We supply science kits to one of the big toy companies, and they want a new one for next year's range: a little googly-eyed robot that a child of 8 to 12 builds round an empty soda can. It drives about on a table and turns away from the edge by itself. They expect about 100,000 kits a year. We sit down over price every January, so I need a factory cost of about 3.50 dollars for the boxed kit and room to give them a few percent each year after that.

The can is the child's own, so we take it as it comes: 66 mm across, and 122 mm tall (355 ml) or 115 mm (330 ml). With the arms down the robot should stand no more than 200 mm tall. The base, with anything that sticks out of it, should stay within 100 mm, and the whole thing with can and batteries under 160 g. It runs on 3 V from supermarket batteries, draws about 0.3 W and should last six hours on a set. On fresh batteries it should cross a 60 cm table in 15 seconds or less. The arms should stay where the child puts them.

The child does the final build at the kitchen table with one small cross-head screwdriver. No soldering, no pot of glue. We can put fiddly bits together at the factory if that pays. It has to pass the usual toy safety rules. In particular, the batteries must not come out without a tool, and whatever fastens their door has to stay on the door. I'd also like a ten-year-old to be able to look inside and work out how it knows where the table ends.

**Design reasoning**

**A tall thing on a small base**

The can sets the scale. With a drive under it and a head on top, the robot is about twice as tall as its base is wide. I estimate 135 g, with the mass centre about 57 mm up. Falling off the table is the obvious risk, but so is toppling backwards when it climbs back from an edge.

**Finding the edge**

An infrared sensor would do it, but it needs a board, and steering needs a second motor or a clutch. At 3.50 dollars a kit I don't want either, and a child can't see how a chip decides. A feeler that swings a steered wheel is visible but adds a pivot, a link and a spring.

I choose a wheel that lies crosswise under the middle and turns all the time, 0.5 mm clear of the table. The robot rides on two wheels, 8 mm behind the can's axis, and on a pair of 12 mm nose rollers 41 mm ahead of them. When the rollers run off, it tips until the cross wheel lands. That wheel is 18.5 mm ahead of the axle, so the tip is asin(0.5/18.5) = 1.5 degrees and the nose drops 41 × sin 1.5° = 1.1 mm, a step that the rollers can climb again. The cross shaft is tilted by the same angle, so the wheel stands square when it lands.

Of the two wheels on the axle only the right one is driven. If both were fixed to the axle, they would have to scrub before the nose could swing. With the left one idling, 57 mm/s at the cross wheel gives 57/18.5 = 3.1 rad/s to the left. The drive tyre runs about 33 mm from the middle, so without slip the middle of the axle moves at 57 − 3.1 × 33 = −45 mm/s: it backs away from the edge as it turns.

During that turn the drive wheel itself can reach the edge. Its tyre is therefore 8.5 mm wide and tapers inward at 22 degrees, so it can rest on the table's corner and climb. A skid 3.2 mm up catches that side, and a rubber foot 0.5 mm up catches the robot if the idler runs off first. At the tail a skid touches at atan(2.1/23.5) = 5 degrees. With the mass centre about 6 mm ahead of the axle, the balance point is at atan(6.2/46.5) = 7.6 degrees, so the robot falls forward again.

**Speed and torque**

The motor is a common size 130 with a slow winding, 5,000 rpm at 3 V. A single-start worm gives 24:1 in one mesh, and two spur stages of 2:1 bring it to 96:1. That is 52 rpm on 21 mm wheels, or 57 mm/s. The cross wheel is 22.5 mm behind the nose, so the robot has 0.4 s to start turning before that wheel reaches the edge too. One stage fewer would halve that time. One stage more would take 21 s to cross the table. Spur pairs of 24 and 12 teeth alone would need seven stages.

The worm costs efficiency. If two thirds is lost, the axle gets 0.4 × 96/3 = 13 mN·m at the motor's rated load and 40 stalled. At the 160 g limit, with the cross wheel down, the two driven tyres carry about 1.05 N between them. At a friction of 1.2 they slip at 1.05 × 1.2 × 10.5 = 13 mN·m, so the motor can slip them and needs no clutch. A jammed wheel puts 40/6 = 6.7 N on the last tooth, about 19 MPa in acetal at module 0.5 (6.7/(2.5 × 0.5 × 0.28)).

The motor sits at the right and the axle gear at the left. Each loose gear carries the drive 14 mm sideways on a long shank, so the same gear serves twice. A mitre pair takes the motion to the cross shaft.

**Packing the base**

AA cells would last longer, but two of them weigh about 46 g against 23 for AAA. That would bring the robot to 158 g, with only 2 g in hand, and lift the can by 4 mm. Six hours at 0.1 A is 0.6 Ah, which alkaline AAA cells should give. They lie beside the motor in a case sunk into the upper plate, and the can stands on the case's lid and a rib of the plate.

Both plates are 84 mm across. The lower one carries the whole drive: steel shafts lie in open notches of its walls, 0.15 mm wider than the shaft, with no bushes to buy. One retainer with three screws shuts the gear seats and holds the motor. Uprights of the upper plate close the seats at the axle's ends and over the nose rollers.

**Holding a can that dents**

A split ring is drawn tight just above the can's heel by one screw. Three split pegs snap it into the base, so can and ring pull off together, at an estimated 14 N. That is far above the robot's weight of 1.3 N, so a child can lift it by the can. A clear dome slips over the can's top, and a second ring squeezes it on and carries the eyes, grille and arms.

The arms turn on split pins whose legs are held 0.1 mm inwards by the eye. An arm of about 2 g with its mass 35 mm out needs 0.7 mN·m; I estimate 3.5 of friction at the shoulder.

**Making it**

At 100,000 a year, moulding pays for every plastic piece. Plates, rings and arms are ABS. Gears, worm and idler are acetal: the idler runs dry on its steel axle, and the retainer has holes for greasing the gears. Tyres are TPE, stretched over a bead on the rim. The dome is copolyester, since clear polystyrene would crack at the slits in its skirt. The shafts are headed from wire with their steps, and knurls are rolled on the seats, so each gear is pressed to a shoulder and no bar is turned. Contacts are stamped from 0.15 mm spring steel. To save tools, the loose gear, the plain tyre, the eye holder and the forearm are each used twice. Only the upper arms are handed.

**The build and the wires**

The factory presses the gears and wheels on, stretches the tyres, and fits contacts, switch and soldered leads to the battery case. Crossed motor leads would make the robot drive tail first, where nothing finds the edge, so the child gets no lead to connect. The factory threads the motor's two leads through the retainer and the upper plate, solders them to the switch and the battery case, and runs each motor for a moment to see that it turns the right way.

The child lays in rollers, axle, cross shaft, gears and motor, screws down the retainer, fits the battery case to the upper plate and closes the base. Then come cells, lid, ring, can, dome, head ring, eyes and arms.

**Check**

- Cans: met. Both have the 66 mm diameter, and dome and head ring go to the shoulder of either.
- Height: met, 177 mm with the arms down.
- Base: met, 88 mm over the switch knob.
- Mass: 135 g by estimate, to be weighed.
- 3 V and 0.3 W: the voltage is met by two 1.5 V cells in series. I expect 0.3 W when running (3 × 0.1 A), but that current is an estimate and must be measured under load before the motor's winding is fixed. Stalled it draws 0.9 W.
- Six hours: to be tested.
- 60 cm in 15 s: 10.5 s running free, about 11 expected under load; to be tested.
- Arms that stay put: to be tested.
- One screwdriver, no solder or glue: met. The eyes and the rubber foot are self-adhesive.
- Battery door: met. The lid needs a screwdriver, and its screw hangs captive by a waist, since its 2.5 mm thread can't drop through the lid's 2.15 mm hole. Whether both survive drops and pulls, and the other safety rules, are to be tested.
- A drive that a child can follow: to be tested with children, though every gear is laid in by hand.
- Cost: not costed. One motor, no board, no bushes and the repeated pieces serve it, but neither the 3.50 dollars nor the few percent off each year is shown yet. Pieces, tools, factory work and box must be priced before release.
- Turning from the edge: to be tested, and the main risk.

The cross wheel's height is the weak spot. I estimate that it may sit 0.28 mm too high before the robot hangs at the edge, or 0.47 too low before it circles, against moulding scatter of about 0.23. If moulded parts stray further, the cross shaft's seats and the retainer's fingers over them must be corrected in the tools before release. I would first try approaches near 48 degrees with the edge on the left, where nose and idler leave together. Changing cells means pulling the can off, which I accept to keep the can low.

design.py (build123d, millimetres) builds the pieces and their assembly, and ends with product, the parts list, where each made piece names the folder of its shop programs. Its other words: bodies: what moves as one, the first standing still; joins: how the copies of a body hold; joints: a tree, each at 0 in the pose drawn; holds_by: the pair that keeps a setting, or hand, or load; couples: gears, screws, belts and cables; rolls: how it runs on the floor; cables: drawn only; order: each copy with the way it comes from, and how far; show: about six seconds of the product at work; along: threaded on before the wire is fixed; yearly: how many are made in a year; spec: the ratings, loads, sizes and flows of such a product; drives: what moves each axis; tools: tool points with their payload. Part 1 of 2:

FILE: design.py
"""Soda can googly-eye robot: a table rover that turns away from the edge, built round an empty drink can."""
from math import acos, asin, atan, cos, degrees, pi, radians, sin, tan

from build123d import *

# The robot travels toward -y. Plates, retainer and lower ring have their origin on the table, under the can's axis; battery case and lid under their own middle.

DRAFT = 0.6  # ribs, posts and bores
SKIN_DRAFT = 1.0  # outside faces
SHUT_OFF = 3.5  # windows and slits, where steel meets steel
WALL = 1.6
RIVET_D, RIVET_PROUD, RIVET_STEP = 2.3, 0.7, 18  # mock rivets, every so many degrees

# Screws: pan head, cross recess, thread-forming
SCREW_D, SCREW_L, CLAMP_SCREW_L, SCREW_PILOT, SCREW_CLEAR = 2.3, 8, 12, 1.9, 2.6  # the pilot at its mouth
BOSS_D, BOSS_CORE = 5.2, 2.8

# Can: 355 ml drink can, 66 x 122; it stands on the battery lid and a rib, and has its full diameter 9 above its foot
CAN_R, CAN_H, CAN_SKIN, CAN_Z = 33, 122, 0.2, 35.3
CAN_FOOT_R, CAN_HEEL, CAN_SHOULDER, CAN_NECK_R, CAN_SEAM_R, CAN_PANEL = 25.5, 7, 107.6, 27.3, 28.5, 117.3
TAB_TURN, TAB_LIFT = 190, 17

# Base
BASE_R = 42
FLOOR_Z, RIM_TOP, SKIRT_Z, PLATE_TOP = 7.5, 13.5, 26.5, 32
FLOOR_TOP, PLATE_UNDER = FLOOR_Z + WALL, PLATE_TOP - WALL
PLATE_RIVET_R = 38.7
PILLAR_R, PILLAR_ANGLES, PILLAR_TOP = 37.8, (45, 135, 225, 315), 19.5
RECESS_D, RECESS_BOSS_D, RECESS_FLOOR = 5, 7.4, 21.9
SPIGOT_D, SPIGOT_H = 3.8, 0.8
PEG_D, SOCKET_D, SOCKET_H = 4.3, 6.6, 6
PEGS = ((38.2, 0, 0), (37.6, 120, 0.4), (37.6, 240, 0.4))  # radius, angle, and play to each side for the ring to close
PEG_SLOT, PEG_ROOT, PEG_TIP, PEG_SQUEEZE = 1.2, 37.8, 28.6, 0.05  # the legs of each split peg reach through the plate
PEG_BEAD, PEG_BEAD_W, PEG_RETURN = 0.25, 2.4, 25  # and catch under it; the three let go at about 14 N
FLOOR_RIB_Y, FLOOR_RIB_L = -26, 48
BRACKET_AT, BRACKET_L, BRACKET_H = (-36.5, -12.5), 3.4, 6
WELL_Z, REAR_WELL_Z, WELL_FLOOR, WELL_WALL = 3.8, 4.8, 1.3, 1.4  # the gears dip into a well of two depths
POCKET_W, POCKET_GAP, POCKET_WALL = 3.3, 0.25, 1.1  # and each spur wheel into a round pocket, so that the cross wheel lands first when the drive wheel is over the edge
FOOT_AT, FOOT_D, FOOT_H, FOOT_LIFT = (25, 5), 6, 3, 0.5  # catches the robot when the idler runs off the edge
SKID_D = 6
SIDE_SKID = (-20, 10, 3.2)  # place and clearance; it catches the drive side before the well does
TAIL_SKID = (20, 31.5, 2.1)  # on the idler's side; it touches 5 degrees back, before the robot can balance on its axle

# Running gear: the right wheel drives and the left one idles, so that the cross wheel can swing the nose to the left
AXLE_Y, TYRE_D = 8, 21
AXLE_Z = TYRE_D / 2
BODY_D, SHAFT_D, JOURNAL_D, STEP_L = 2.4, 2, 1.8, 0.35  # each shaft steps down from its body to its knurled seats, and the axle again to its ends
PRESS_BORE, IDLER_BORE = 1.97, 2  # knurls stand 0.1 proud in the pressed bores
WHEEL_X, HUB_PROUD, TYRE_W, TYRE_ROUND = 35.1, 0.4, 3.4, 1  # to the outer ends of the hubs
WHEEL_D, WHEEL_L = 17, 5.4
DRIVE_WHEEL_D, DRIVE_TYRE_W, DRIVE_TREAD, DRIVE_TAPER = 14, 8.5, 2.6, 22  # the drive tyre tapers inward, so that it keeps its grip on the table's edge and climbs back
DRIVE_WHEEL_L = DRIVE_TYRE_W + 2 * HUB_PROUD
BEAD_W, BEAD_H = 1.2, 0.5  # keeps the tyre on the rim
WHEEL_WINDOW_Y = (-9.5, 19)
SEAT_T, SEAT_W, SEAT_PLAY, END_PLAY, THRUST_PLAY = 1.6, 5.6, 0.15, 0.2, 0.05  # bearing walls; each mitre gear thrusts against one
AXLE_END = WHEEL_X + END_PLAY + SEAT_T + 0.6
CROSS_AHEAD, CROSS_LIFT = 18.5, 0.5  # the cross wheel, from the axle and above the table
CROSS_TILT = degrees(asin(CROSS_LIFT / CROSS_AHEAD))  # it stands square on the table once the robot has tipped
CROSS_HUB = CROSS_AHEAD - TYRE_W / 2 - HUB_PROUD
NOSE_Y, ROLLER_D, ROLLER_CONE, ROLLER_X, ROLLER_NECK = -33, 12, 3.8, (5.6, 8.3), 3
UPRIGHT_Y, UPRIGHT_W, UPRIGHT_L = -32.5, 3.5, 5.4

# Gearing: worm 24:1, two spur stages of 2:1, mitre pair to the cross wheel
MODULE, PRESSURE_ANGLE, THINNING = 0.5, 20, 0.06
WHEEL_TEETH, PINION_TEETH, SHIFT = 24, 12, 0.25
STAGE = WHEEL_TEETH / PINION_TEETH
REDUCTION = WHEEL_TEETH * STAGE ** 2
CENTRES, TRAIN_RISE = MODULE * (WHEEL_TEETH + PINION_TEETH) / 2, 3  # the train rises so many degrees toward the tail
GEAR_FACE, PINION_FACE, GEAR_STEP, GEAR_SHANK_D = 2.5, 4, 14, 7.3
GEAR_ENDS, SPINDLE_ENDS, SPINDLE_STEP = (-1.9, GEAR_STEP + 2.3), (-6, 18.6), 9
MITRE_MODULE, MITRE_TEETH, MITRE_R, MITRE_NOSE, MITRE_BACK = 0.75, 12, 4.9, 2.9, 7.2
WORM_PITCH_D, WORM_L, WORM_GAP, WORM_THINNING = 6, 10, 3.5, 0.1
WORM_LEAD = pi * MODULE

# Motor: size 130
MOTOR_D, MOTOR_FLATS, MOTOR_L, MOTOR_SHAFT = 20, 15, 25, 9.5
NOSE_BOSS, TAIL_BOSS, MOTOR_TAG = (6, 1.6), (10, 2), (7.5, 2, 3)
MOTOR_X = -15.5
FIRST_GEAR, SECOND_GEAR = [Vector(MOTOR_X + (2 - k) * GEAR_STEP, AXLE_Y + k * CENTRES * cos(radians(TRAIN_RISE)), AXLE_Z + k * CENTRES * sin(radians(TRAIN_RISE))) for k in (2, 1)]
AXLE_GEAR_X = MOTOR_X + 2 * GEAR_STEP
AXLE_GEAR_SEAT, AXLE_GEAR_BACK = MITRE_NOSE + 5.6, AXLE_GEAR_X + GEAR_FACE / 2 + HUB_PROUD
MOTOR_Y, MOTOR_Z = FIRST_GEAR.Y - WORM_GAP - WORM_L / 2, FIRST_GEAR.Z + MODULE * (WHEEL_TEETH / 2 - SHIFT) + WORM_PITCH_D / 2
MOTOR_TAIL = MOTOR_Y - MOTOR_L

# Gear retainer: a deck over the motor, and a trough under the battery case
DECK_Z, TROUGH_Z, TROUGH_W, DECK_T = 25.4, 18.5, 25.6, 1.5
DECK_POSTS = ((-30, -16, DECK_Z), (30, -16, DECK_Z), (9, 26.5, TROUGH_Z))
LEAD_SLOT_Y = MOTOR_TAIL - 5.8

# Battery case for two AAA cells (IEC R03, 10.5 x 44.5), measured from its own middle
CASE_AT = (9, 6)
CELL_D, CELL_L, CELL_NUB, CELL_X = 10.3, 44.3, 1.2, 5.6
CASE_X, CASE_Y, CASE_WALL, CASE_DEPTH, LID_T = 11.15, 25.9, 1.3, 10.7, 1.2
CASE_TOP = CAN_Z - LID_T
CASE_FLOOR = CASE_TOP - CASE_DEPTH
CASE_Z, CELL_Z = CASE_FLOOR - 1.2, CASE_FLOOR + 5.25
EAR_X, EAR_D, EAR_H = -17.6, 6, 4
CASE_EARS, LID_EAR = ((EAR_X, -14), (EAR_X, 11)), (EAR_X, -1.5)
LID_SCREW_D, LID_SCREW_PITCH, LID_SCREW_L, LID_SCREW_THREAD, LID_SCREW_WAIST = 2.5, 0.45, 8, 3.2, 1.7  # its waist is captive in the lid
LID_SCREW_Z, NUT_FLATS, NUT_T = CAN_Z + 2, 5, 2  # ISO 4032 M2.5
HOOK_YS, HOOK_W, HOOK_X, HOOK_L, HOOK_TOP = (-12, 12), 5, 15.6, 1.8, PLATE_TOP + 1.3  # the lid's far side hooks under two staples
CONTACT_T, CONTACT_W, CONTACT_H, LEAF_W, TAG_W, TAG_L = 0.15, 8, 8, 4, 3.2, 3.6
CONTACT_Y, CONTACT_R, CONTACT_BARB = CASE_Y - 0.1, 0.8, 0.2
BRIDGE_W, TAG_HOLE = CONTACT_W + 2 * CELL_X, (1, TAG_W / 2 - TAG_L)
LEAF_BENDS, LEAF_FLAT, LEAF_TIP, LEAF_PRESS = (80, 73, 52), 0.4, 1.2, 0.8  # a cell presses each leaf back so far
STOP_GAP, LEAF_STOP = 4.8, 1.5  # only the nub passes between the stops at a plus end; those at a minus end catch the cell when the leaf is back so far
SIGN_L, SIGN_W, SIGN_DEEP = 5, 1, 0.25  # plus and minus signs
SWITCH_AT, SWITCH_SIZE, SWITCH_PITCH, SWITCH_PIN, SWITCH_TRAVEL, KNOB = (-22, 25), (8.6, 4.4, 4), 2.5, 3.5, 2, (2, 8)  # the knob stands out past the plate's rim
SWITCH_Z = PLATE_TOP + SWITCH_SIZE[2] / 2
KNOB_SLOT = KNOB[0] + SWITCH_TRAVEL + 0.9, (SWITCH_SIZE[2] + KNOB[0]) / 2 + 0.3

LEAD_D = 0.9  # 28 AWG

# Lower ring
LOW_RING_Z, LOW_BAND_H, LOW_RING_H, LOW_BAND_R, LOW_LIP_R = 42.7, 5.2, 7.2, 36, 35
LOW_RING_MID, PEG_ARM_W, PEG_ARM_T = LOW_RING_Z + LOW_BAND_H / 2, 4.8, 1.8
SLIT, LUG_HEAD, LUG_THREAD, LUG_OUT = 1, 4, 7.5, 2.6  # both rings are drawn shut at the rear, on cans of 65.7 to 66.3, until the lugs meet

# Dome and upper ring
DOME_WALL, DOME_SKIRT, DOME_STEP, DOME_FLARE = 1.2, 13.5, 5, 0.5
DOME_R, DOME_Z = CAN_R + DOME_WALL, CAN_Z + CAN_SHOULDER
DOME_SLITS, DOME_SLIT_W, DOME_SLIT_TOP = (140, 180, 220), 3.4, 2  # let the ring squeeze the skirt onto the can
HEAD_Z, HEAD_TURN = DOME_Z - 2, -11.5
BAND_R, BAND_H, LIP_R, RING_H, RING_BORE_R = 37.7, 5.2, 36.5, 10, 34.9
GRIP_ANGLES, GRIP_H = (22, 78, 112, 158), 6
GRILLE_W, GRILLE_DROP, GRILLE_R, GRILLE_RIBS, GRILLE_STEP, GRILLE_RIB_D = 25.4, 9.2, 38, 6, 7, 1.7
EYE_ANGLE, BLOCK_L, BLOCK_FACE, BLOCK_RIVETS = 35, 19, 40.3, 10
HOLDER_D, HOLDER_T, HOLDER_RECESS = 26, 3.6, 1.8
HOLDER_Z = BAND_H / 2 + 0.1 + HOLDER_D / 2
TONGUE_W, TONGUE_T, TONGUE_L = 11, 2.4, 5.2
LEG_W, LEG_GAP, LEG_BARB, CATCH_Z = 1, 0.9, 0.35, -1  # the tongue's two barbed legs
EYE_D, EYE_BACK, EYE_H, PUPIL_D, PUPIL_OFF = 21, 0.5, 4, 13.5, 3.2
PUPIL_ANGLES = {1: -72, -1: 125}

# Arms; side 1 is the robot's left (+x), side -1 its right
SHOULDER_ANGLE, SHOULDER_R, SHOULDER_SWEEP = 83, 44, 26  # each disc is swept forward from straight out
DISC_D, DISC_T, DISC_GROOVE = 11.4, 3, (3, 0.7)
HUB_D, HUB_T, HUB_GAP = 9, 3.7, 0.1
ELBOW_PIN, SHOULDER_PIN = (4, 1.6, 3, HUB_T), (4.8, 1.4, 3.8, 7.6)  # split pins: the eye's bore, the slot, the legs' width and the eye's length
PIN_SQUEEZE, PIN_HEAD, BARB, BARB_W, PIN_SUNK = 0.1, 1.8, 0.22, 2.4, 2.7  # the legs are strained 1.5% over the barbs, and 0.55% at rest
PIN_FLARE, EYE_RELIEF = 0.4, 5.4  # each leg of a shoulder's pin is blended into its disc
CROWN_H, CROWN_SLOT, HUB_SLIT = 1.5, 3, (1.1, 1.8)  # a slotted head round the elbow's barbs, and the slits in the forearm's hub
UPPER_ARM_L, ARM_TWIST, ROD_D = 25, 21, 4.2  # the elbow is twisted so far from square to the shoulder
RING_D, RING_W, RING_AT, RING_PITCH, RING_COUNT = 6.6, 1.5, 7.4, 3.7, 4
NECK_W, NECK_END = 3.8, RING_AT - RING_W / 2
RIB_D, RIB_COUNT, CUFF_D, CUFF_T = 5.6, 8, 9.6, 1.4
CLAW_AT, CLAW_FLATS, CLAW_T, CLAW_WALL, CLAW_BORE, CLAW_SLIT, CLAW_FOOT = 30.3, 12.8, 6.2, 1, 7, 2, 7
ARM_POSE = {1: (47, 56), -1: (-54, 62)}  # shoulder above level, elbow bent forward


def polar(r, angle):
    """A place in plan, angle degrees from the front toward +x."""
    return r * sin(radians(angle)), -r * cos(radians(angle))


def slope(height, draft=DRAFT):
    return abs(height) * tan(radians(draft))


def about(middle, size):
    return middle - size / 2, middle + size / 2


def level(z0, z1, at=(0, 0)):
    """The sketch plane at z0 that faces z1."""
    return Plane((*at, z0), x_dir=(1, 0, 0), z_dir=(0, 0, 1 if z1 > z0 else -1))


def post(d, z0, z1, at=((0, 0),), draft=DRAFT, mode=Mode.ADD):
    """Round posts or holes at the given places, d across at z0, that narrow toward z1."""
    with BuildSketch(level(z0, z1)) as plan:
        Circle(d / 2)
    extrude([Pos(*spot) * plan.sketch.face() for spot in at], abs(z1 - z0), taper=draft, mode=mode)


def wall(xs, ys, z0, z1, draft=DRAFT, r=0, turns=(0,), mode=Mode.ADD):
    """A wall or pocket that spans xs and ys at z0 and narrows toward z1; turns repeats it about the z axis."""
    size = abs(xs[1] - xs[0]), abs(ys[1] - ys[0])
    with BuildSketch(level(z0, z1, (sum(xs) / 2, sum(ys) / 2))) as plan:
        RectangleRounded(*size, r) if r else Rectangle(*size)
    extrude([Rot(0, 0, turn) * plan.sketch.face() for turn in turns], abs(z1 - z0), taper=draft, mode=mode)


def outline(points, plane=Plane.XY):
    """A sketch through (u, v) or (u, v, corner radius)."""
    with BuildSketch(plane) as sketch:
        Polygon(*[p[:2] for p in points], align=None)
        for u, v, r in (p for p in points if len(p) == 3):
            fillet(sketch.vertices().sort_by_distance((u, v, 0))[0], r)
    return sketch.sketch


def turned(points, place=Location(), mode=Mode.ADD):
    """Revolves a section of (radius, height) about the z axis of place."""
    plane = Plane(place)
    revolve(outline(points, Plane(plane.origin, plane.x_dir, -plane.y_dir)), Axis(plane.origin, plane.z_dir), mode=mode)


def rivets(places):
    """Mock rivets on faces whose outward normals are the z axes of places."""
    with Locations(*[place * Pos(0, 0, RIVET_PROUD - RIVET_D / 2) for place in places]):
        Sphere(RIVET_D / 2)


def facing(r, angle, z, along=0):
    """A place on an upright face that looks outward, r from the axis."""
    return Rot(0, 0, angle) * Pos(along, -r, z) * Rot(90, 0, 0)


def notch(d, origin, axis, length, lead_in=0):
    """A seat for a shaft: round below, open above, and flared where it is level with the shaft's top."""
    with BuildSketch(Plane(origin, Vector(0, 0, 1).cross(Vector(axis)), axis)) as seat:
        Circle(d / 2)
        Rectangle(d, d, align=(Align.CENTER, Align.MIN))
        if lead_in:
            Polygon((-d / 2, d / 2 - lead_in), (d / 2, d / 2 - lead_in), (d / 2 + 2 * lead_in, d / 2 + lead_in), (-d / 2 - 2 * lead_in, d / 2 + lead_in), align=None)
    extrude(seat.sketch, length / 2, both=True, mode=Mode.SUBTRACT)


def sign(plus, at, z0, z1, mode=Mode.ADD):
    """A plus or minus sign."""
    for size in ((SIGN_L, SIGN_W), (SIGN_W, SIGN_L))[:1 + plus]:
        wall(about(at[0], size[0]), about(at[1], size[1]), z0, z1, 10, mode=mode)


def on_case(x, y):
    """A place in plan that is measured from the battery case's middle."""
    return CASE_AT[0] + x, CASE_AT[1] + y


PILLARS = [polar(PILLAR_R, angle) for angle in PILLAR_ANGLES]
CROSS = Plane((0, AXLE_Y, AXLE_Z), (1, 0, 0), (0, -cos(radians(CROSS_TILT)), sin(radians(CROSS_TILT))))


WELL_TOP = WELL_Z + WELL_FLOOR
CROSS_THRUST = MITRE_BACK + THRUST_PLAY + slope(2, CROSS_TILT)


def seat_across(x, way, shaft, d, foot=FLOOR_TOP, thick=SEAT_T):
    """A bearing wall with its face at x: its spans in x and y, the shaft's middle, way and diameter there, and the level that it stands on."""
    xs = sorted((x, x + way * thick))
    return xs, about(shaft.Y, SEAT_W), Vector(sum(xs) / 2, shaft.Y, shaft.Z), (1, 0, 0), d, foot


def gear_seats():
    """The bearing walls that the retainer shuts; the first reaches out past the worm."""
    left, right = GEAR_ENDS[0] - END_PLAY, GEAR_ENDS[1] + END_PLAY
    found = [
        seat_across(FIRST_GEAR.X + left, -1, FIRST_GEAR, BODY_D, thick=SEAT_T + 1.9),
        seat_across(SECOND_GEAR.X + left, -1, SECOND_GEAR, BODY_D, WELL_TOP),
        *[seat_across(gear.X + right, 1, gear, SHAFT_D) for gear in (FIRST_GEAR, SECOND_GEAR)],
        seat_across(AXLE_GEAR_BACK + THRUST_PLAY, 1, CROSS.origin, JOURNAL_D, WELL_TOP),
    ]
    for along in (CROSS_THRUST + SEAT_T / 2, CROSS_HUB - END_PLAY - SEAT_T / 2):
        middle = CROSS.from_local_coords((0, 0, along))
        found.append((about(0, SEAT_W), about(middle.Y, SEAT_T), middle, tuple(CROSS.z_dir), BODY_D, FLOOR_TOP))
    return found


AXLE_SEATS = [seat_across(side * (WHEEL_X + END_PLAY), side, CROSS.origin, JOURNAL_D) for side in (-1, 1)]  # shut by the upper plate, which takes the robot's weight
IDLER_STOP = seat_across(WHEEL_X - WHEEL_L - END_PLAY, -1, CROSS.origin, BODY_D)
CROSS_WINDOW_Y = (AXLE_Y - CROSS_HUB - WHEEL_L - 0.5, AXLE_Y - CROSS_HUB + END_PLAY)
WELLS = (
    ((-MITRE_R - 0.1, SECOND_GEAR.X + GEAR_ENDS[1] + END_PLAY), (AXLE_Y - CROSS_THRUST, SECOND_GEAR.Y + 4.4), WELL_Z),
    ((FIRST_GEAR.X + GEAR_ENDS[0] - END_PLAY, FIRST_GEAR.X + GEAR_ENDS[1] + END_PLAY), about(FIRST_GEAR.Y, 13.4), REAR_WELL_Z),
)


def gear_pockets(grow=0):
    """The room under the three spur wheels, or with grow its wall too."""
    r, half, corner = MODULE * (WHEEL_TEETH / 2 + 1 - SHIFT) + POCKET_GAP + grow, POCKET_W / 2 + grow, 0.2 + grow
    with BuildPart() as pockets:
        for middle in (FIRST_GEAR, SECOND_GEAR, (AXLE_GEAR_X, AXLE_Y, AXLE_Z)):
            turned([(0, -half), (r, -half, corner), (r, half, corner), (0, half)], across(middle))
        split(bisect_by=Plane.XY.offset(FLOOR_Z), keep=Keep.BOTTOM)
    return pockets.part


def make_lower_plate():
    inner_r, lean = BASE_R - WALL, slope(RIM_TOP - FLOOR_Z, SKIN_DRAFT)
    with BuildPart() as plate:
        turned([(0, FLOOR_Z), (BASE_R, FLOOR_Z), (BASE_R - lean, RIM_TOP, 0.4), (inner_r + lean, RIM_TOP, 0.4), (inner_r, FLOOR_TOP, 0.5), (0, FLOOR_TOP)])
        wall(about(0, FLOOR_RIB_L), about(FLOOR_RIB_Y, 1), FLOOR_TOP, FLOOR_TOP + 0.6)
        # An angle bracket ahead of the drive wheel
        for size in ((BRACKET_L, 1.2), (1.2, BRACKET_L)):
            wall(*[(start, start + length) for start, length in zip(BRACKET_AT, size)], FLOOR_TOP, FLOOR_TOP + BRACKET_H)
        # Windows for the wheels and the nose rollers
        for side, hub_l in ((-1, DRIVE_WHEEL_L), (1, WHEEL_L)):
            wall((side * (WHEEL_X - hub_l - END_PLAY), side * (WHEEL_X + END_PLAY)), WHEEL_WINDOW_Y, FLOOR_TOP, FLOOR_Z, 0, mode=Mode.SUBTRACT)
            half = [(UPRIGHT_W / 2, ROLLER_NECK / 2 + 1), (ROLLER_CONE - 0.3, ROLLER_NECK / 2 + 1), (ROLLER_X[0] - 0.4, ROLLER_D / 2 + 0.25), (ROLLER_X[1] + 0.4, ROLLER_D / 2 + 0.25, 1.5)]
            window = [(side * x, NOSE_Y + way * y, *r) for way in (1, -1) for x, y, *r in half[::way]]
            extrude(outline(window, Plane.XY.offset(FLOOR_Z)), WALL, dir=(0, 0, 1), mode=Mode.SUBTRACT)
        wall(about(0, TYRE_D + 0.8), CROSS_WINDOW_Y, FLOOR_TOP, FLOOR_Z, 0, r=0.8, mode=Mode.SUBTRACT)
        # Saddle under the neck of the nose rollers
        wall(about(0, UPRIGHT_W), about(NOSE_Y, ROLLER_NECK + 3), FLOOR_Z, (ROLLER_D - ROLLER_NECK) / 2 - 1.4, SHUT_OFF)
        notch(ROLLER_NECK + 0.2, (0, NOSE_Y, ROLLER_D / 2), (1, 0, 0), UPRIGHT_W + 1)
        # Gear well, the pad for the rubber foot and the two skids, each cored from above, and a groove under the axle
        for (x0, x1), (y0, y1), z in WELLS:
            wall((x0 - WELL_WALL, x1 + WELL_WALL), (y0 - WELL_WALL, y1 + WELL_WALL), FLOOR_Z, z, SKIN_DRAFT, r=2.4)
        add(gear_pockets(POCKET_WALL))
        for xs, ys, z in WELLS:
            wall(xs, ys, FLOOR_TOP, z + WELL_FLOOR, SKIN_DRAFT, r=1, mode=Mode.SUBTRACT)
        add(gear_pockets(), mode=Mode.SUBTRACT)
        post(FOOT_D + 0.6, FLOOR_Z, FOOT_LIFT + FOOT_H, [FOOT_AT], SKIN_DRAFT)
        post(FOOT_D - 2, FLOOR_TOP, FOOT_LIFT + FOOT_H + WELL_FLOOR, [FOOT_AT], SKIN_DRAFT, Mode.SUBTRACT)
        for x, y, z in (SIDE_SKID, TAIL_SKID):
            r = SKID_D / 2
            turned([(0, z), (r - slope(FLOOR_Z - z, SKIN_DRAFT), z, r - 0.3), (r, FLOOR_Z), (0, FLOOR_Z)], Pos(x, y))
            post(SKID_D - 3, FLOOR_TOP, z + 1.8, [(x, y)], SKIN_DRAFT, Mode.SUBTRACT)
        notch(BODY_D + 1, (MOTOR_X, AXLE_Y, AXLE_Z), (1, 0, 0), MOTOR_D + 3)
        # Ribbed pillars for the upper plate, and plain posts for the gear retainer
        post(BOSS_D, FLOOR_TOP, PILLAR_TOP, PILLARS)
        wall(about(0, 7.4), about(-PILLAR_R, 1.2), FLOOR_TOP, PILLAR_TOP, turns=PILLAR_ANGLES)
        wall(about(0, 1.2), about(-PILLAR_R, 7.2), FLOOR_TOP, PILLAR_TOP, turns=PILLAR_ANGLES)
        wall(about(0, 4.4), (-inner_r - 0.6, -PILLAR_R), FLOOR_TOP, RIM_TOP - 0.5, turns=PILLAR_ANGLES)
        post(SPIGOT_D, PILLAR_TOP, PILLAR_TOP + SPIGOT_H, PILLARS, 10)
        for x, y, z in DECK_POSTS:
            post(BOSS_D, FLOOR_TOP, z, [(x, y)])
        for places, head in ((PILLARS, RECESS_FLOOR), *[([(x, y)], z + DECK_T) for x, y, z in DECK_POSTS]):
            pilot_end = head - SCREW_L - 1.2
            post(SCREW_PILOT, head, pilot_end, places, mode=Mode.SUBTRACT)
            post(BOSS_CORE, FLOOR_Z, pilot_end - 1.2, places, mode=Mode.SUBTRACT)
        # Bearing walls
        walls = []
        for xs, ys, middle, way, d, foot in (*gear_seats(), *AXLE_SEATS, IDLER_STOP):
            with BuildPart(mode=Mode.PRIVATE) as seat:
                wall(xs, ys, foot, middle.Z + (d + SEAT_PLAY) / 2)
                notch(d + SEAT_PLAY, middle, way, 4, 0.3)
            walls.append(seat.part)
        # Motor cradle: a saddle for each end boss and two ribs under the flat
        with BuildPart(mode=Mode.PRIVATE) as cradle:
            for (d, _), y, inner in ((NOSE_BOSS, MOTOR_Y + 0.8, MOTOR_X + NOSE_BOSS[0] / 2 + 2.1), (TAIL_BOSS, MOTOR_TAIL - 0.8, -TYRE_D / 2 - 0.7)):
                wall((MOTOR_X - d / 2 - 2.1, inner), about(y, 1.5), FLOOR_TOP, MOTOR_Z)
                notch(d + 0.1, (MOTOR_X, y, MOTOR_Z), (0, 1, 0), 2)
            for y in (AXLE_Y + 5, AXLE_Y - 11.5):
                wall(about(MOTOR_X, NOSE_BOSS[0] + 4.2), about(y, 1.4), FLOOR_TOP, MOTOR_Z - MOTOR_FLATS / 2)
        add([*walls, cradle.part])
    return plate.part


def obround(d, play, at, z0, z1, draft=DRAFT, mode=Mode.ADD):
    """A post or hole that is drawn out by play to each side in x, and narrows toward z1."""
    with BuildSketch(level(z0, z1, at)) as plan:
        SlotOverall(d + 2 * play, d) if play else Circle(d / 2)
    extrude(plan.sketch, abs(z1 - z0), taper=draft, mode=mode)


def socket(at, play):
    """Takes a peg of the lower ring; the legs bear on two lands in the plate, and their beads catch under them."""
    top, bore, land = PLATE_TOP + SOCKET_H, PEG_D + 0.4, PEG_D / 2 - PEG_SQUEEZE
    obround(SOCKET_D, play, at, PLATE_TOP - 0.3, top, SKIN_DRAFT / 2)
    obround(bore, play, at, top, PLATE_UNDER, mode=Mode.SUBTRACT)
    obround(bore + 0.3, play, at, top, top - 0.3, 30, Mode.SUBTRACT)
    obround(PEG_D + 2 * PEG_BEAD + 0.5, play, at, SKIRT_Z, PLATE_UNDER, mode=Mode.SUBTRACT)
    for way in (-1, 1):
        section = [(land, PLATE_UNDER), (land + 0.5, PLATE_UNDER), (land + 0.5, PLATE_TOP + 1.5), (land + 0.3, PLATE_TOP + 1.5), (land + slope(WALL, SKIN_DRAFT), PLATE_TOP)]
        extrude(outline([(at[1] + way * y, z) for y, z in section], Plane.YZ.offset(at[0])), 1.2 + play, both=True)


def staple_openings():
    """The ways for the lid's hooks, open through the plate."""
    with BuildPart() as openings:
        for y in HOOK_YS:
            x, y = on_case(HOOK_X, y)
            wall((x, x + HOOK_L + 0.9), about(y, HOOK_W + 0.8), PLATE_UNDER, HOOK_TOP + 0.05, SHUT_OFF)
    return openings.part


def make_upper_plate():
    inner_r, lean = BASE_R - WALL, slope(PLATE_TOP - SKIRT_Z, SKIN_DRAFT)
    ears, nut, nut_floor = [on_case(*at) for at in CASE_EARS], on_case(*LID_EAR), PLATE_TOP - NUT_T - 0.1
    with BuildPart() as plate:
        turned([(0, PLATE_TOP), (BASE_R - lean, PLATE_TOP, 0.25), (BASE_R, SKIRT_Z), (inner_r, SKIRT_Z), (inner_r - lean, PLATE_UNDER, 0.5), (0, PLATE_UNDER)])
        for r, angle, play in PEGS:
            socket(polar(r, angle), play)
        # Screw recesses, whose floors seat on the pillars
        post(RECESS_BOSS_D, PLATE_UNDER, PILLAR_TOP, PILLARS)
        post(RECESS_D, PLATE_TOP, RECESS_FLOOR, PILLARS, mode=Mode.SUBTRACT)
        post(SPIGOT_D + 0.3, PILLAR_TOP, PILLAR_TOP + SPIGOT_H + 0.1, PILLARS, 10, Mode.SUBTRACT)
        post(SCREW_CLEAR, RECESS_FLOOR, PILLAR_TOP, PILLARS, 0, Mode.SUBTRACT)
        # The upright that bears on the neck of the nose rollers, and one over each end of the axle
        wall(about(0, UPRIGHT_W), about(UPRIGHT_Y, UPRIGHT_L), PLATE_UNDER, FLOOR_TOP)
        wall(about(0, UPRIGHT_W - 0.7), about(NOSE_Y, ROLLER_NECK - 0.2), FLOOR_TOP, (ROLLER_D + ROLLER_NECK) / 2 + 0.05, 5)
        wall(about(0, 5.4), about(UPRIGHT_Y - UPRIGHT_L / 2 + 0.6, 1.4), PLATE_UNDER, PILLAR_TOP - 0.5)
        for xs, ys, middle, _, d, _ in AXLE_SEATS:
            wall(xs, ys, PLATE_UNDER, middle.Z + (d + SEAT_PLAY) / 2 + 0.02)
        # Window and screw bosses for the battery case, and a slot up which the switch's leads come
        post(BOSS_D, PLATE_UNDER, PLATE_TOP + EAR_H - SCREW_L, ears)
        post(SCREW_PILOT, PLATE_TOP, DECK_Z, ears, mode=Mode.SUBTRACT)
        wall(about(CASE_AT[0], 2 * (CASE_X + CASE_WALL) + 0.5), about(CASE_AT[1], 2 * (CASE_Y + CASE_WALL) + 0.5), PLATE_TOP, PLATE_UNDER, 0, r=1, mode=Mode.SUBTRACT)
        lead_slot = [(0, 21.5), (-12.2, 21.5, 1), (-12.2, 17, 1), (-22, 17, 1.5), (-22, 22.5, 1.5), (-15, 24, 1), (-15, 30.5, 1), (0, 30.5)]
        extrude(outline(lead_slot, Plane.XY.offset(PLATE_UNDER)), WALL, dir=(0, 0, 1), mode=Mode.SUBTRACT)
        # A pocket for the nut of the battery lid, which the case covers, and staples for the lid's hooks
        post(NUT_FLATS + 3.4, PLATE_UNDER, nut_floor - 1.2, [nut])
        with BuildSketch(level(PLATE_TOP, nut_floor, nut)):
            RegularPolygon(NUT_FLATS / 2 + 0.1, 6, major_radius=False)
        extrude(amount=PLATE_TOP - nut_floor, taper=DRAFT, mode=Mode.SUBTRACT)
        post(LID_SCREW_D + 0.4, nut_floor, DECK_Z, [nut], mode=Mode.SUBTRACT)
        for y in HOOK_YS:
            x, y = on_case(HOOK_X, y)
            wall((x + 0.15, x + HOOK_L + 0.75), about(y, HOOK_W + 3.8), PLATE_TOP, CAN_Z, SHUT_OFF)
        add(staple_openings(), mode=Mode.SUBTRACT)
        # A rib under the can's foot
        wall(about(0, 1.2), about(1 - CAN_FOOT_R, 6), PLATE_TOP, CAN_Z, turns=(290,))
        taken = [angle for _, angle, _ in PEGS] + [180 + RIVET_STEP]  # by the sockets and the switch
        free = [angle for angle in range(0, 360, RIVET_STEP) if min(abs(angle - other) for other in taken) > RIVET_STEP / 2]
        rivets(Pos(*polar(PLATE_RIVET_R, angle), PLATE_TOP) for angle in free)
    return plate.part


MOTOR_TAGS = [(MOTOR_X + side * MOTOR_TAG[0], MOTOR_TAIL - MOTOR_TAG[2], MOTOR_Z + MOTOR_TAG[1]) for side in (-1, 1)]


def trough(grow=0):
    """The room over the retainer's low middle, or with grow its underside too; it runs the length of the base."""
    floor, top, half = TROUGH_Z + DECK_T - grow, DECK_Z + DECK_T, TROUGH_W / 2 + grow - slope(grow, SHUT_OFF)
    flare = slope(top - floor, SHUT_OFF)
    section = [(-half, floor), (half, floor), (half + flare, top), (-half - flare, top)]
    with BuildPart() as room:
        extrude(outline([(CASE_AT[0] + x, z) for x, z in section], Plane.XZ), 2 * BASE_R, both=True)
    return room.part


def make_gear_retainer():
    """Shuts the gears' seats from above and holds the motor down."""
    top, front = DECK_Z + DECK_T, CROSS_WINDOW_Y[1]
    plan = [(-34, -20.4, 3.5), (-6, -20.4, 2), (-6, front), (24, front), (24, -20.4, 2), (34, -20.4, 3.5), (34, -11, 3), (27, 14, 3), (20, 14, 1), (20, 21, 2), (13, 30.7, 3), (-1, 30.7, 1.5), (-1, 22.5, 1), (-10.5, 22.5, 1), (-10.5, 33, 2), (-22, 33, 2), (-22, 20, 2), (-31, 14, 3), (-31, -6, 3), (-34, -11, 3)]
    with BuildPart() as retainer:
        wall(about(0, 2 * BASE_R), about(0, 2 * BASE_R), DECK_Z, top, 0)
        add(trough(DECK_T))
        add(trough(), mode=Mode.SUBTRACT)
        extrude(outline(plan, Plane.XY.offset(top)), top - TROUGH_Z, dir=(0, 0, -1), taper=DRAFT, mode=Mode.INTERSECT)
        # Windows for the motor's back, for grease and for the motor leads
        wall(about(MOTOR_X, 17.3), about(MOTOR_Y - MOTOR_L / 2, MOTOR_L + 0.2), top, DECK_Z, 0, mode=Mode.SUBTRACT)
        post(3, top, TROUGH_Z, [(FIRST_GEAR.X, FIRST_GEAR.Y), (MITRE_R + 1, AXLE_Y - 3), (AXLE_GEAR_X - 1, AXLE_Y + 6)], 0, Mode.SUBTRACT)
        for x, _, _ in MOTOR_TAGS:
            wall((x - 3.5, x + 0.5), about(LEAD_SLOT_Y, 3), top, DECK_Z, 0, r=1, mode=Mode.SUBTRACT)
        # A finger over each seat; the first keeps to the side of the worm
        for xs, ys, middle, way, d, _ in gear_seats():
            wall((xs[0], xs[0] + SEAT_T) if way[0] else xs, ys, DECK_Z if middle.X < MOTOR_X else TROUGH_Z, middle.Z + (d + SEAT_PLAY) / 2 + 0.02)
        wall(about(MOTOR_X, NOSE_BOSS[0]), about(MOTOR_Y + 0.85, 1.3), DECK_Z, MOTOR_Z + NOSE_BOSS[0] / 2)
        # Collars that find the posts
        for x, y, z in DECK_POSTS:
            post(BOSS_D + 2.4, z, z - 1.5, [(x, y)])
            post(BOSS_D + 0.4, z - 1.5, z, [(x, y)], 8, Mode.SUBTRACT)
            post(SCREW_CLEAR, z + DECK_T, z, [(x, y)], 0, Mode.SUBTRACT)
    return retainer.part


def half_tooth(r, module, teeth, shift, thinning):
    """Half the angle that an involute tooth spans at radius r."""
    alpha = radians(PRESSURE_ANGLE)
    here = acos(min(module * teeth / 2 * cos(alpha) / r, 1))
    return (pi / 2 + 2 * shift * tan(alpha) - thinning / module) / teeth + tan(alpha) - alpha - tan(here) + here


def spur(teeth, shift, z, addendum=1.0, turn=0):
    """The section of a spur gear at height z."""
    pitch_r = MODULE * teeth / 2
    root_r, tip_r = pitch_r + MODULE * (shift - 1.25), pitch_r + MODULE * (shift + addendum)
    base_r = pitch_r * cos(radians(PRESSURE_ANGLE))

    def spot(r, k, side):
        angle = radians(turn) + 2 * pi * k / teeth + side * half_tooth(r, MODULE, teeth, shift, THINNING)
        return r * cos(angle), r * sin(angle)

    with BuildSketch(Plane.XY.offset(z)) as section:
        with BuildLine():
            for k in range(teeth):
                for side in (-1, 1):
                    Line(spot(root_r, k, side), spot(base_r, k, side))
                    ThreePointArc(*[spot(r, k, side) for r in (base_r, (base_r + tip_r) / 2, tip_r)])
                Line(spot(tip_r, k, -1), spot(tip_r, k, 1))
                Line(spot(root_r, k, 1), spot(root_r, k + 1, -1))
        make_face()
    return section.sketch


def mitre_gaps():
    """Cuts the tooth gaps of a mitre gear whose cone has its apex at the origin and opens toward +z."""
    pitch_r, lean = MITRE_MODULE * MITRE_TEETH / 2, cos(pi / 4)
    back_r, back_teeth = pitch_r / lean, MITRE_TEETH / lean

    def spot(depth, side, scale):
        angle = side * (pi / back_teeth - half_tooth(back_r + depth, MITRE_MODULE, back_teeth, 0, 0.1)) / lean
        r = pitch_r + depth * lean
        return Vector(r * cos(angle), r * sin(angle), pitch_r - depth * lean) * scale

    depths = [MITRE_MODULE * d for d in (-1.25, -0.6, -0.3, 0, 0.5, 1, 1.4)]
    with BuildPart(mode=Mode.PRIVATE) as gap:
        sections = []
        for scale in (0.5, 1.4):
            corners = [spot(d, -1, scale) for d in depths] + [spot(d, 1, scale) for d in reversed(depths)]
            plane = Plane(Vector(pitch_r, 0, pitch_r) * scale, (0, 1, 0), (1, 0, 1))
            onto = [plane.to_local_coords(c * (2 * pitch_r * scale / (c.X + c.Z))) for c in corners]
            sections.append(outline([(c.X, c.Y) for c in onto], plane))
        loft(sections, ruled=True)
    with PolarLocations(0, MITRE_TEETH, 180 / MITRE_TEETH):
        add(gap.part, mode=Mode.SUBTRACT)


MITRE_TIP = tan(pi / 4 + atan(2 * cos(pi / 4) / MITRE_TEETH))  # radius over height along the tips
MITRE_BLANK = [(BODY_D / 2, MITRE_NOSE), (MITRE_NOSE * MITRE_TIP, MITRE_NOSE), (MITRE_R, MITRE_R / MITRE_TIP)]


def make_loose_gear():
    """Wheel and pinion on one shank, long enough to step past the motor."""
    shank_end = GEAR_STEP - PINION_FACE / 2
    with BuildPart() as gear:
        extrude(spur(WHEEL_TEETH, -SHIFT, -GEAR_FACE / 2), GEAR_FACE, dir=(0, 0, 1))
        post(GEAR_SHANK_D + 2 * slope(shank_end), GEAR_FACE / 2, shank_end)
        extrude(spur(PINION_TEETH, SHIFT, shank_end, 0.9, 180 / PINION_TEETH), PINION_FACE, dir=(0, 0, 1))
        post(6, -GEAR_FACE / 2, GEAR_ENDS[0])
        post(4, shank_end + PINION_FACE, GEAR_ENDS[1])
        turned([(0, GEAR_ENDS[0]), (1.9, GEAR_ENDS[0]), (1.9 - slope(10), SPINDLE_STEP - 0.5), (BODY_D / 2, SPINDLE_STEP), (PRESS_BORE / 2, SPINDLE_STEP + STEP_L), (PRESS_BORE / 2, GEAR_ENDS[1]), (0, GEAR_ENDS[1])], mode=Mode.SUBTRACT)
    return gear.part


def make_axle_gear():
    """The last spur wheel, and the mitre gear that turns the cross shaft."""
    near, far = about(AXLE_GEAR_X, GEAR_FACE)
    bore, floor = PRESS_BORE / 2, AXLE_GEAR_SEAT - 2
    with BuildPart() as gear:
        turned([(bore, MITRE_NOSE + STEP_L), *MITRE_BLANK, (MITRE_R + slope(near - 3, SKIN_DRAFT), near), (bore, near)])
        mitre_gaps()
        extrude(spur(WHEEL_TEETH, -SHIFT, near), GEAR_FACE, dir=(0, 0, 1))
        # Cored round a hub that thrusts against the bearing wall
        post(7, far, floor, draft=SKIN_DRAFT, mode=Mode.SUBTRACT)
        post(4.4, floor, AXLE_GEAR_BACK, draft=SKIN_DRAFT)
        turned([(0, floor), (bore, floor), (bore, AXLE_GEAR_SEAT), (bore + 0.15, AXLE_GEAR_SEAT + 0.3), (bore + 0.22, AXLE_GEAR_BACK), (0, AXLE_GEAR_BACK)], mode=Mode.SUBTRACT)
    return gear.part


def make_mitre_gear():
    """On the cross shaft."""
    bore, face = PRESS_BORE / 2, MITRE_BACK - HUB_PROUD
    with BuildPart() as gear:
        turned([(bore, MITRE_NOSE + STEP_L), *MITRE_BLANK, (MITRE_R + 0.03, face), (2.2, face), (2, MITRE_BACK), (BODY_D / 2, MITRE_BACK), (bore, MITRE_BACK - STEP_L)])
        mitre_gaps()
    return gear.part


def make_worm():
    """Single start, right hand; its lead angle of 4.8 degrees locks the train."""
    pitch_r = WORM_PITCH_D / 2
    root_r, tip_r = pitch_r - 1.25 * MODULE, pitch_r + 0.9 * MODULE

    def half_gap(r):
        return (WORM_LEAD / 2 + WORM_THINNING) / 2 + (r - pitch_r) * tan(radians(PRESSURE_ANGLE))

    with BuildPart(mode=Mode.PRIVATE) as groove:
        with BuildLine() as path:
            Helix(WORM_LEAD, WORM_LEAD, pitch_r)
        sweep(outline([(root_r, -half_gap(root_r)), (tip_r + 0.1, -half_gap(tip_r + 0.1)), (tip_r + 0.1, half_gap(tip_r + 0.1)), (root_r, half_gap(root_r))], Plane.XZ), path.wire(), is_frenet=True)
    with BuildPart() as worm:
        bore, end = PRESS_BORE / 2, WORM_L / 2
        turned([(bore + 0.3, -end), (root_r - 0.1, -end), (tip_r, 0.6 - end), (tip_r, end - 0.6), (root_r - 0.1, end), (bore, end), (bore, 0.4 - end)], Rot(0, 0, 40))
        for turn in range(-4, 4):
            with Locations((0, 0, turn * WORM_LEAD)):
                add(groove.part, mode=Mode.SUBTRACT)
    return worm.part


def stepped(*lengths):
    """The section of a shaft from (diameter, start, end) of each length; cones join them, and both ends are chamfered."""
    side = [(d / 2, z) for d, start, end in lengths for z in (start, end)]
    (first_r, first), (last_r, last) = side[0], side[-1]
    return [(0, first), (first_r - 0.2, first), (first_r, first + STEP_L), *side[1:-1], (last_r, last - STEP_L), (last_r - 0.2, last), (0, last)]


DRIVE_HUB = DRIVE_WHEEL_L - WHEEL_X
AXLE_PROFILE = stepped((JOURNAL_D, -AXLE_END, 0.3 - WHEEL_X), (SHAFT_D, 0.5 - WHEEL_X, DRIVE_HUB - STEP_L), (BODY_D, DRIVE_HUB, MITRE_NOSE), (SHAFT_D, MITRE_NOSE + STEP_L, AXLE_GEAR_SEAT), (JOURNAL_D, AXLE_GEAR_SEAT + 0.2, AXLE_END))
CROSS_PROFILE = stepped((SHAFT_D, MITRE_NOSE, MITRE_BACK - STEP_L), (BODY_D, MITRE_BACK, CROSS_HUB), (SHAFT_D, CROSS_HUB + STEP_L, CROSS_HUB + WHEEL_L))
SPINDLE_PROFILE = stepped((BODY_D, SPINDLE_ENDS[0], SPINDLE_STEP), (SHAFT_D, SPINDLE_STEP + STEP_L, SPINDLE_ENDS[1]))


def make_drive_axle():
    """The drive wheel and the gear each go on from their own end, over a thin journal and onto a knurl, up to the body's shoulder."""
    with BuildPart() as axle:
        turned(AXLE_PROFILE)
    return axle.part


def make_cross_shaft():
    """The mitre gear and the wheel each go on from their own end, onto a knurl and up to the body's shoulder."""
    with BuildPart() as shaft:
        turned(CROSS_PROFILE)
    return shaft.part


def make_gear_spindle():
    """Knurled under the pinion; its shoulder stops in the gear's bore."""
    with BuildPart() as spindle:
        turned(SPINDLE_PROFILE)
    return spindle.part

BEAD_AT = HUB_PROUD + TYRE_W / 2


def wheel_with(bore_d, rim_d, rim_w, hub_l):
    """A wheel whose dished side is at z = 0; the rim narrows toward its flat side."""
    bore, rim_r, (near, far), (a, b) = bore_d / 2, rim_d / 2, (HUB_PROUD, HUB_PROUD + rim_w), about(BEAD_AT, BEAD_W)
    end_r, web = rim_r - slope(far - b), far - 1.4
    rim = [(rim_r - 0.3, near), (rim_r, near + 0.3), (rim_r, a), (rim_r + BEAD_H, a + 0.2), (rim_r + BEAD_H, b - 0.2), (rim_r, b), (end_r, far - 0.3), (end_r - 0.3, far)]
    with BuildPart() as wheel:
        turned([(BODY_D / 2, 0), (2.3, 0), (2.4, web), (rim_r - 1.3, web), (rim_r - 1.2, near), *rim, (2.3, far), (2.2, hub_l), (BODY_D / 2, hub_l), (bore, hub_l - STEP_L), (bore, STEP_L)])
    return wheel.part


def make_wheel():
    """The cross wheel."""
    return wheel_with(PRESS_BORE, WHEEL_D, TYRE_W, WHEEL_L)


def make_drive_wheel():
    return wheel_with(PRESS_BORE, DRIVE_WHEEL_D, DRIVE_TYRE_W, DRIVE_WHEEL_L)


def make_idler():
    """Turns freely on the axle, between two walls."""
    return wheel_with(IDLER_BORE, WHEEL_D, TYRE_W, WHEEL_L)


def tyre_with(rim_d, width, inner_side):
    """A tyre that is stretched over the wheel's bead; inner_side runs from its tread to its far face."""
    bore, (a, b) = rim_d / 2 - 0.15, about(TYRE_W / 2, BEAD_W + 0.1)
    with BuildPart() as tyre:
        turned([(bore, 0), (TYRE_D / 2, 0, TYRE_ROUND), *inner_side, (bore, width), (bore, b + 0.1), (bore + BEAD_H, b - 0.2), (bore + BEAD_H, a + 0.2), (bore, a - 0.1)])
    return tyre.part


def make_tyre():
    return tyre_with(WHEEL_D, TYRE_W, [(TYRE_D / 2, TYRE_W, TYRE_ROUND)])


def make_drive_tyre():
    return tyre_with(DRIVE_WHEEL_D, DRIVE_TYRE_W, [(TYRE_D / 2, DRIVE_TREAD, TYRE_ROUND), (TYRE_D / 2 - slope(DRIVE_TYRE_W - DRIVE_TREAD, DRIVE_TAPER), DRIVE_TYRE_W, 0.6)])


def make_foot():
    """Self-adhesive rubber foot."""
    with BuildPart() as foot:
        turned([(0, 0), (FOOT_D / 2, 0), (FOOT_D / 2, -FOOT_H, 0.8), (0, -FOOT_H)])
    return foot.part


def make_nose_rollers():
    r, (inside, outside) = ROLLER_D / 2, ROLLER_X
    half = [(ROLLER_NECK / 2, UPRIGHT_W / 2 + END_PLAY), (ROLLER_NECK / 2 + 0.5, UPRIGHT_W / 2 + END_PLAY + 0.05), (ROLLER_NECK / 2 + 0.55, ROLLER_CONE), (r, inside, 0.8), (r, outside - 0.3, 1.7), (0, outside)]
    with BuildPart() as rollers:
        turned(half + [(p[0], -p[1], *p[2:]) for p in reversed(half)])
    return rollers.part


def make_motor():
    """Size 130 brushed motor: front face at z = 0, shaft along +z."""
    with BuildPart() as motor:
        with BuildSketch():
            Circle(MOTOR_D / 2)
            Rectangle(MOTOR_D, MOTOR_FLATS, mode=Mode.INTERSECT)
        extrude(amount=-MOTOR_L)
        post(NOSE_BOSS[0], 0, NOSE_BOSS[1], draft=0)
        post(TAIL_BOSS[0], -MOTOR_L, -MOTOR_L - TAIL_BOSS[1], draft=0)
        for side in (-1, 1):
            wall(about(side * MOTOR_TAG[0], 1.8), about(-MOTOR_TAG[1], 0.3), -MOTOR_L, -MOTOR_L - MOTOR_TAG[2], 0)
        post(SHAFT_D + 0.06, NOSE_BOSS[1], -MOTOR_L - 1, draft=0, mode=Mode.SUBTRACT)
    return motor.part


def make_motor_shaft():
    with BuildPart() as shaft:
        post(SHAFT_D, -MOTOR_L - 0.9, MOTOR_SHAFT, draft=0)
        chamfer(shaft.edges().sort_by(Axis.Z)[-1], 0.2)
    return shaft.part


CONTACTS = ((1, -CELL_X, CONTACT_W), (1, CELL_X, CONTACT_W), (-1, 0, BRIDGE_W))  # end, middle, width
CELLS = ((-CELL_X, 1), (CELL_X, -1))  # middle, and the end where its plus is
HOOD_Y = (SWITCH_AT[1] - SWITCH_PIN - 1, SWITCH_AT[1] + SWITCH_SIZE[1] + 1.5)


def hood_slots():
    """The notches in the switch hood, for the leads in front and the knob behind."""
    with BuildPart() as slots:
        wall(about(SWITCH_AT[0], KNOB_SLOT[0]), (HOOD_Y[0] - 0.3, HOOD_Y[1] + 0.3), PLATE_TOP, PLATE_TOP + KNOB_SLOT[1], SHUT_OFF)
    return slots.part


def make_battery_case():
    """Sunk into the upper plate beside the motor, with a hood for the switch at the rear."""
    outer = about(0, 2 * (CASE_X + CASE_WALL) + 0.2), about(0, 2 * (CASE_Y + CASE_WALL) + 0.2)
    (switch_x, switch_y), (width, depth, height) = SWITCH_AT, SWITCH_SIZE
    with BuildPart() as case:
        wall(*outer, PLATE_TOP, CASE_TOP, r=1.5)
        wall(*outer, PLATE_TOP, CASE_Z, r=1.5)
        # Two ears for its screws, one that covers the lid's nut, and a ledge on the far side
        for x, y in (*CASE_EARS, LID_EAR):
            wall((x, -CASE_X), about(y, EAR_D - 1), PLATE_TOP, CASE_TOP)
        post(EAR_D, PLATE_TOP, PLATE_TOP + EAR_H, CASE_EARS)
        post(SCREW_CLEAR + 0.1, PLATE_TOP + EAR_H, PLATE_TOP, CASE_EARS, mode=Mode.SUBTRACT)
        post(EAR_D + 1.4, PLATE_TOP, CASE_TOP, [LID_EAR])
        post(LID_SCREW_D + 0.4, CASE_TOP, PLATE_TOP, [LID_EAR], mode=Mode.SUBTRACT)
        wall((CASE_X, outer[0][1] + 1.5), about(0, 14), PLATE_TOP, PLATE_TOP + 1.3, r=1)
        # Switch hood: the switch goes in from below, and the plate shuts it in
        wall(about(switch_x, width + 3), HOOD_Y, PLATE_TOP, PLATE_TOP + height + 1.4, r=1)
        wall((switch_x, -CASE_X), (HOOD_Y[0] + 1, CASE_Y - 0.3), PLATE_TOP, CASE_TOP)
        wall(about(switch_x, width + 0.2), (switch_y - 0.1, switch_y + depth + 0.1), PLATE_TOP, PLATE_TOP + height + 0.05, mode=Mode.SUBTRACT)
        wall(about(switch_x, width - 1.4), (HOOD_Y[0] + 0.9, switch_y + 1), PLATE_TOP, PLATE_TOP + height + 0.05, mode=Mode.SUBTRACT)
        add(hood_slots(), mode=Mode.SUBTRACT)
        # Room for the cells, with saddles
        wall(about(0, 2 * CASE_X), about(0, 2 * CASE_Y), CASE_TOP, CASE_FLOOR, mode=Mode.SUBTRACT)
        for y in (-11, 11):
            wall(about(0, 2 * CASE_X + 0.4), about(y, 1), CASE_FLOOR, CELL_Z - 2)
            for x, _ in CELLS:
                notch(10.5, (x, y, CELL_Z), (0, 1, 0), 2)
        # At each end of a cell its sign, and a stop on either side of the leaf
        for x, plus_end in CELLS:
            for end, stop in ((plus_end, CELL_L / 2 - CELL_NUB), (-plus_end, CELL_L / 2 - LEAF_PRESS + LEAF_STOP)):
                sign(end == plus_end, (x, end * 16), CASE_FLOOR, CASE_FLOOR - SIGN_DEEP, Mode.SUBTRACT)
                for side in (-1, 1):
                    wall((x + side * STOP_GAP / 2, x + side * (STOP_GAP / 2 + 1.3)), (end * stop, end * (CONTACT_Y - 1)), CASE_FLOOR, CASE_FLOOR + CONTACT_H)
        for end in (-1, 1):
            wall(about(0, 2 * CELL_X - STOP_GAP - 1), (end * (CONTACT_Y - 2.3), end * (CONTACT_Y - 1)), CASE_FLOOR, CASE_FLOOR + CONTACT_H)
        # Slots that grip the edges of the contacts, and holes for their tags
        for end, x, span in CONTACTS:
            for side in (-1, 1):
                wall((x + side * (span / 2 - 0.7), x + side * (span / 2 + 1.9)), (end * (CONTACT_Y - 1.4), end * (CASE_Y + 0.3)), CASE_FLOOR, CASE_FLOOR + CONTACT_H)
        for end, x, span in CONTACTS:
            front, flare = CONTACT_Y - CONTACT_T - 0.05, slope(CASE_DEPTH)
            slot = [(front, CASE_FLOOR), (CONTACT_Y, CASE_FLOOR), (CONTACT_Y + flare, CASE_TOP), (front - flare, CASE_TOP)]
            extrude(outline([(end * y, z) for y, z in slot], Plane.YZ.offset(x)), span / 2 - 0.03, both=True, mode=Mode.SUBTRACT)
            if end > 0:
                wall(about(x, TAG_W + 0.4), (CONTACT_Y - 1, CONTACT_Y), CASE_FLOOR, CASE_Z, 0, mode=Mode.SUBTRACT)
    return case.part


def make_battery_lid():
    """It slides sideways until its hooks lie under the staples, and is screwed down on the other side."""
    with BuildPart() as lid:
        wall(about(0, 2 * (CASE_X + CASE_WALL)), about(0, 2 * (CASE_Y + CASE_WALL)), CASE_TOP, CAN_Z, SKIN_DRAFT, r=1.4)
        # A rib between the cells, and one inside each end of the case
        wall(about(HOOK_L / 2, 1), about(0, 2 * CASE_Y - 1), CASE_TOP, CASE_TOP - 1.5, 2)
        for end in (-1, 1):
            wall(about(HOOK_L / 2, 4.6), (end * (CASE_Y - 1.2), end * (CASE_Y - 0.1)), CASE_TOP, CASE_TOP - 1.5, 2)
        for y in HOOK_YS:
            foot, leg = PLATE_TOP + 0.1, HOOK_X - LID_T
            hook = [(CASE_X, CASE_TOP), (leg - 0.05, CASE_TOP), (leg, foot), (HOOK_X + HOOK_L, foot), (HOOK_X + HOOK_L, HOOK_TOP - 0.4), (HOOK_X + HOOK_L - 0.6, HOOK_TOP), (HOOK_X, HOOK_TOP), (HOOK_X - 0.05, CAN_Z), (CASE_X, CAN_Z)]
            extrude(outline(hook, Plane.XZ.offset(-y)), HOOK_W / 2, both=True)
        # The screw is driven once through the narrow hole, and then hangs in it by its waist
        wall((EAR_X, -CASE_X), about(LID_EAR[1], EAR_D - 1), CASE_TOP, CAN_Z, SKIN_DRAFT)
        post(EAR_D, CASE_TOP, LID_SCREW_Z, [LID_EAR], SKIN_DRAFT)
        post(LID_SCREW_D + 0.5, CASE_TOP, LID_SCREW_Z - LID_T, [LID_EAR], SKIN_DRAFT, Mode.SUBTRACT)
        post(LID_SCREW_D - 0.35, LID_SCREW_Z, CASE_TOP, [LID_EAR], 0, Mode.SUBTRACT)
    return lid.part


def make_lid_screw():
    """Captive pan head screw; the head bears at z = 0."""
    r, waist, thread = LID_SCREW_D / 2, LID_SCREW_WAIST / 2, LID_SCREW_THREAD - LID_SCREW_L
    with BuildPart() as screw:
        turned([(0, -LID_SCREW_L), (r - 0.3, -LID_SCREW_L), (r, 0.3 - LID_SCREW_L), (r, thread), (waist, thread + 0.4), (waist, 0), (2.5, 0), (2.5, 1.3), (1.6, 2.1), (0, 2.1)])
        wall(about(0, 2.6), about(0, 0.6), 2.1, 0.8, 10, turns=(0, 90), mode=Mode.SUBTRACT)
    return screw.part


def make_nut():
    with BuildPart() as nut:
        with BuildSketch():
            RegularPolygon(NUT_FLATS / 2, 6, major_radius=False)
        extrude(amount=NUT_T)
        r = NUT_FLATS / 2
        turned([(LID_SCREW_D / 2, 0), (r - 0.15, 0), (r + 0.45, 0.35), (r + 0.45, NUT_T - 0.35), (r - 0.15, NUT_T), (LID_SCREW_D / 2, NUT_T)], mode=Mode.INTERSECT)
    return nut.part


def leaf_sizes():
    """Where the leaf's first bend starts and how long its slope is, so that its crest meets the middle of the cell's end."""
    r, first, lean = CONTACT_R + CONTACT_T / 2, radians(LEAF_BENDS[0]), radians(180 - LEAF_BENDS[0] - LEAF_BENDS[1])
    length = (CONTACT_Y - CELL_L / 2 + LEAF_PRESS - CONTACT_T - 2 * r - LEAF_FLAT * sin(first)) / sin(lean)
    return CELL_Z - CASE_FLOOR + length * cos(lean) - LEAF_FLAT * cos(first), length


def leaf(y):
    """A spring leaf folded over from the top of a contact."""
    (start, length), r = leaf_sizes(), CONTACT_R + CONTACT_T / 2
    with BuildSketch(Plane.XZ.offset(-y)) as section:
        with BuildLine():
            last = Line((CONTACT_T / 2, CONTACT_H), (CONTACT_T / 2, start))
            for angle, straight in zip(LEAF_BENDS, (LEAF_FLAT, length, LEAF_TIP)):
                bend = JernArc(last @ 1, last % 1, r, -angle)
                last = Line(bend @ 1, bend @ 1 + (bend % 1) * straight)
        trace(line_width=CONTACT_T)
    extrude(section.sketch, LEAF_W / 2, both=True)


def contact_back(span, tag):
    """The flat back of a contact, across and up; its lower corners lead it into the slots, and a barb on each edge bites into them."""
    half = [(span / 2 - 0.4, 0), (span / 2, 0.8), (span / 2, CONTACT_H - 3), (span / 2 + CONTACT_BARB, CONTACT_H - 1.5), (span / 2 + CONTACT_BARB, CONTACT_H - 1), (span / 2 - 0.3, CONTACT_H - 1), (span / 2 - 0.3, CONTACT_H)]
    if tag:
        half = [(TAG_W / 2, -TAG_L), (TAG_W / 2, 0), *half]
    return half + [(-u, v) for u, v in reversed(half)]


def make_end_contact():
    with BuildPart() as contact:
        extrude(outline(contact_back(CONTACT_W, True), Plane.YZ), CONTACT_T, dir=(1, 0, 0))
        leaf(0)
        with BuildSketch(Plane.YZ):
            with Locations((0, TAG_HOLE[1])):
                Circle(TAG_HOLE[0] / 2)
        extrude(amount=CONTACT_T, mode=Mode.SUBTRACT)
    return contact.part


def make_bridge_contact():
    """Puts the two cells in series."""
    with BuildPart() as contact:
        extrude(outline(contact_back(BRIDGE_W, False), Plane.YZ), CONTACT_T, dir=(1, 0, 0))
        for y in (-CELL_X, CELL_X):
            leaf(y)
    return contact.part


def make_cell():
    shoulder_z = CELL_L - CELL_NUB
    with BuildPart() as cell:
        turned([(0, 0), (CELL_D / 2 - 0.4, 0), (CELL_D / 2, 0.5), (CELL_D / 2, shoulder_z - 0.5), (CELL_D / 2 - 0.4, shoulder_z), (1.85, shoulder_z), (1.85, CELL_L), (0, CELL_L)])
    return cell.part
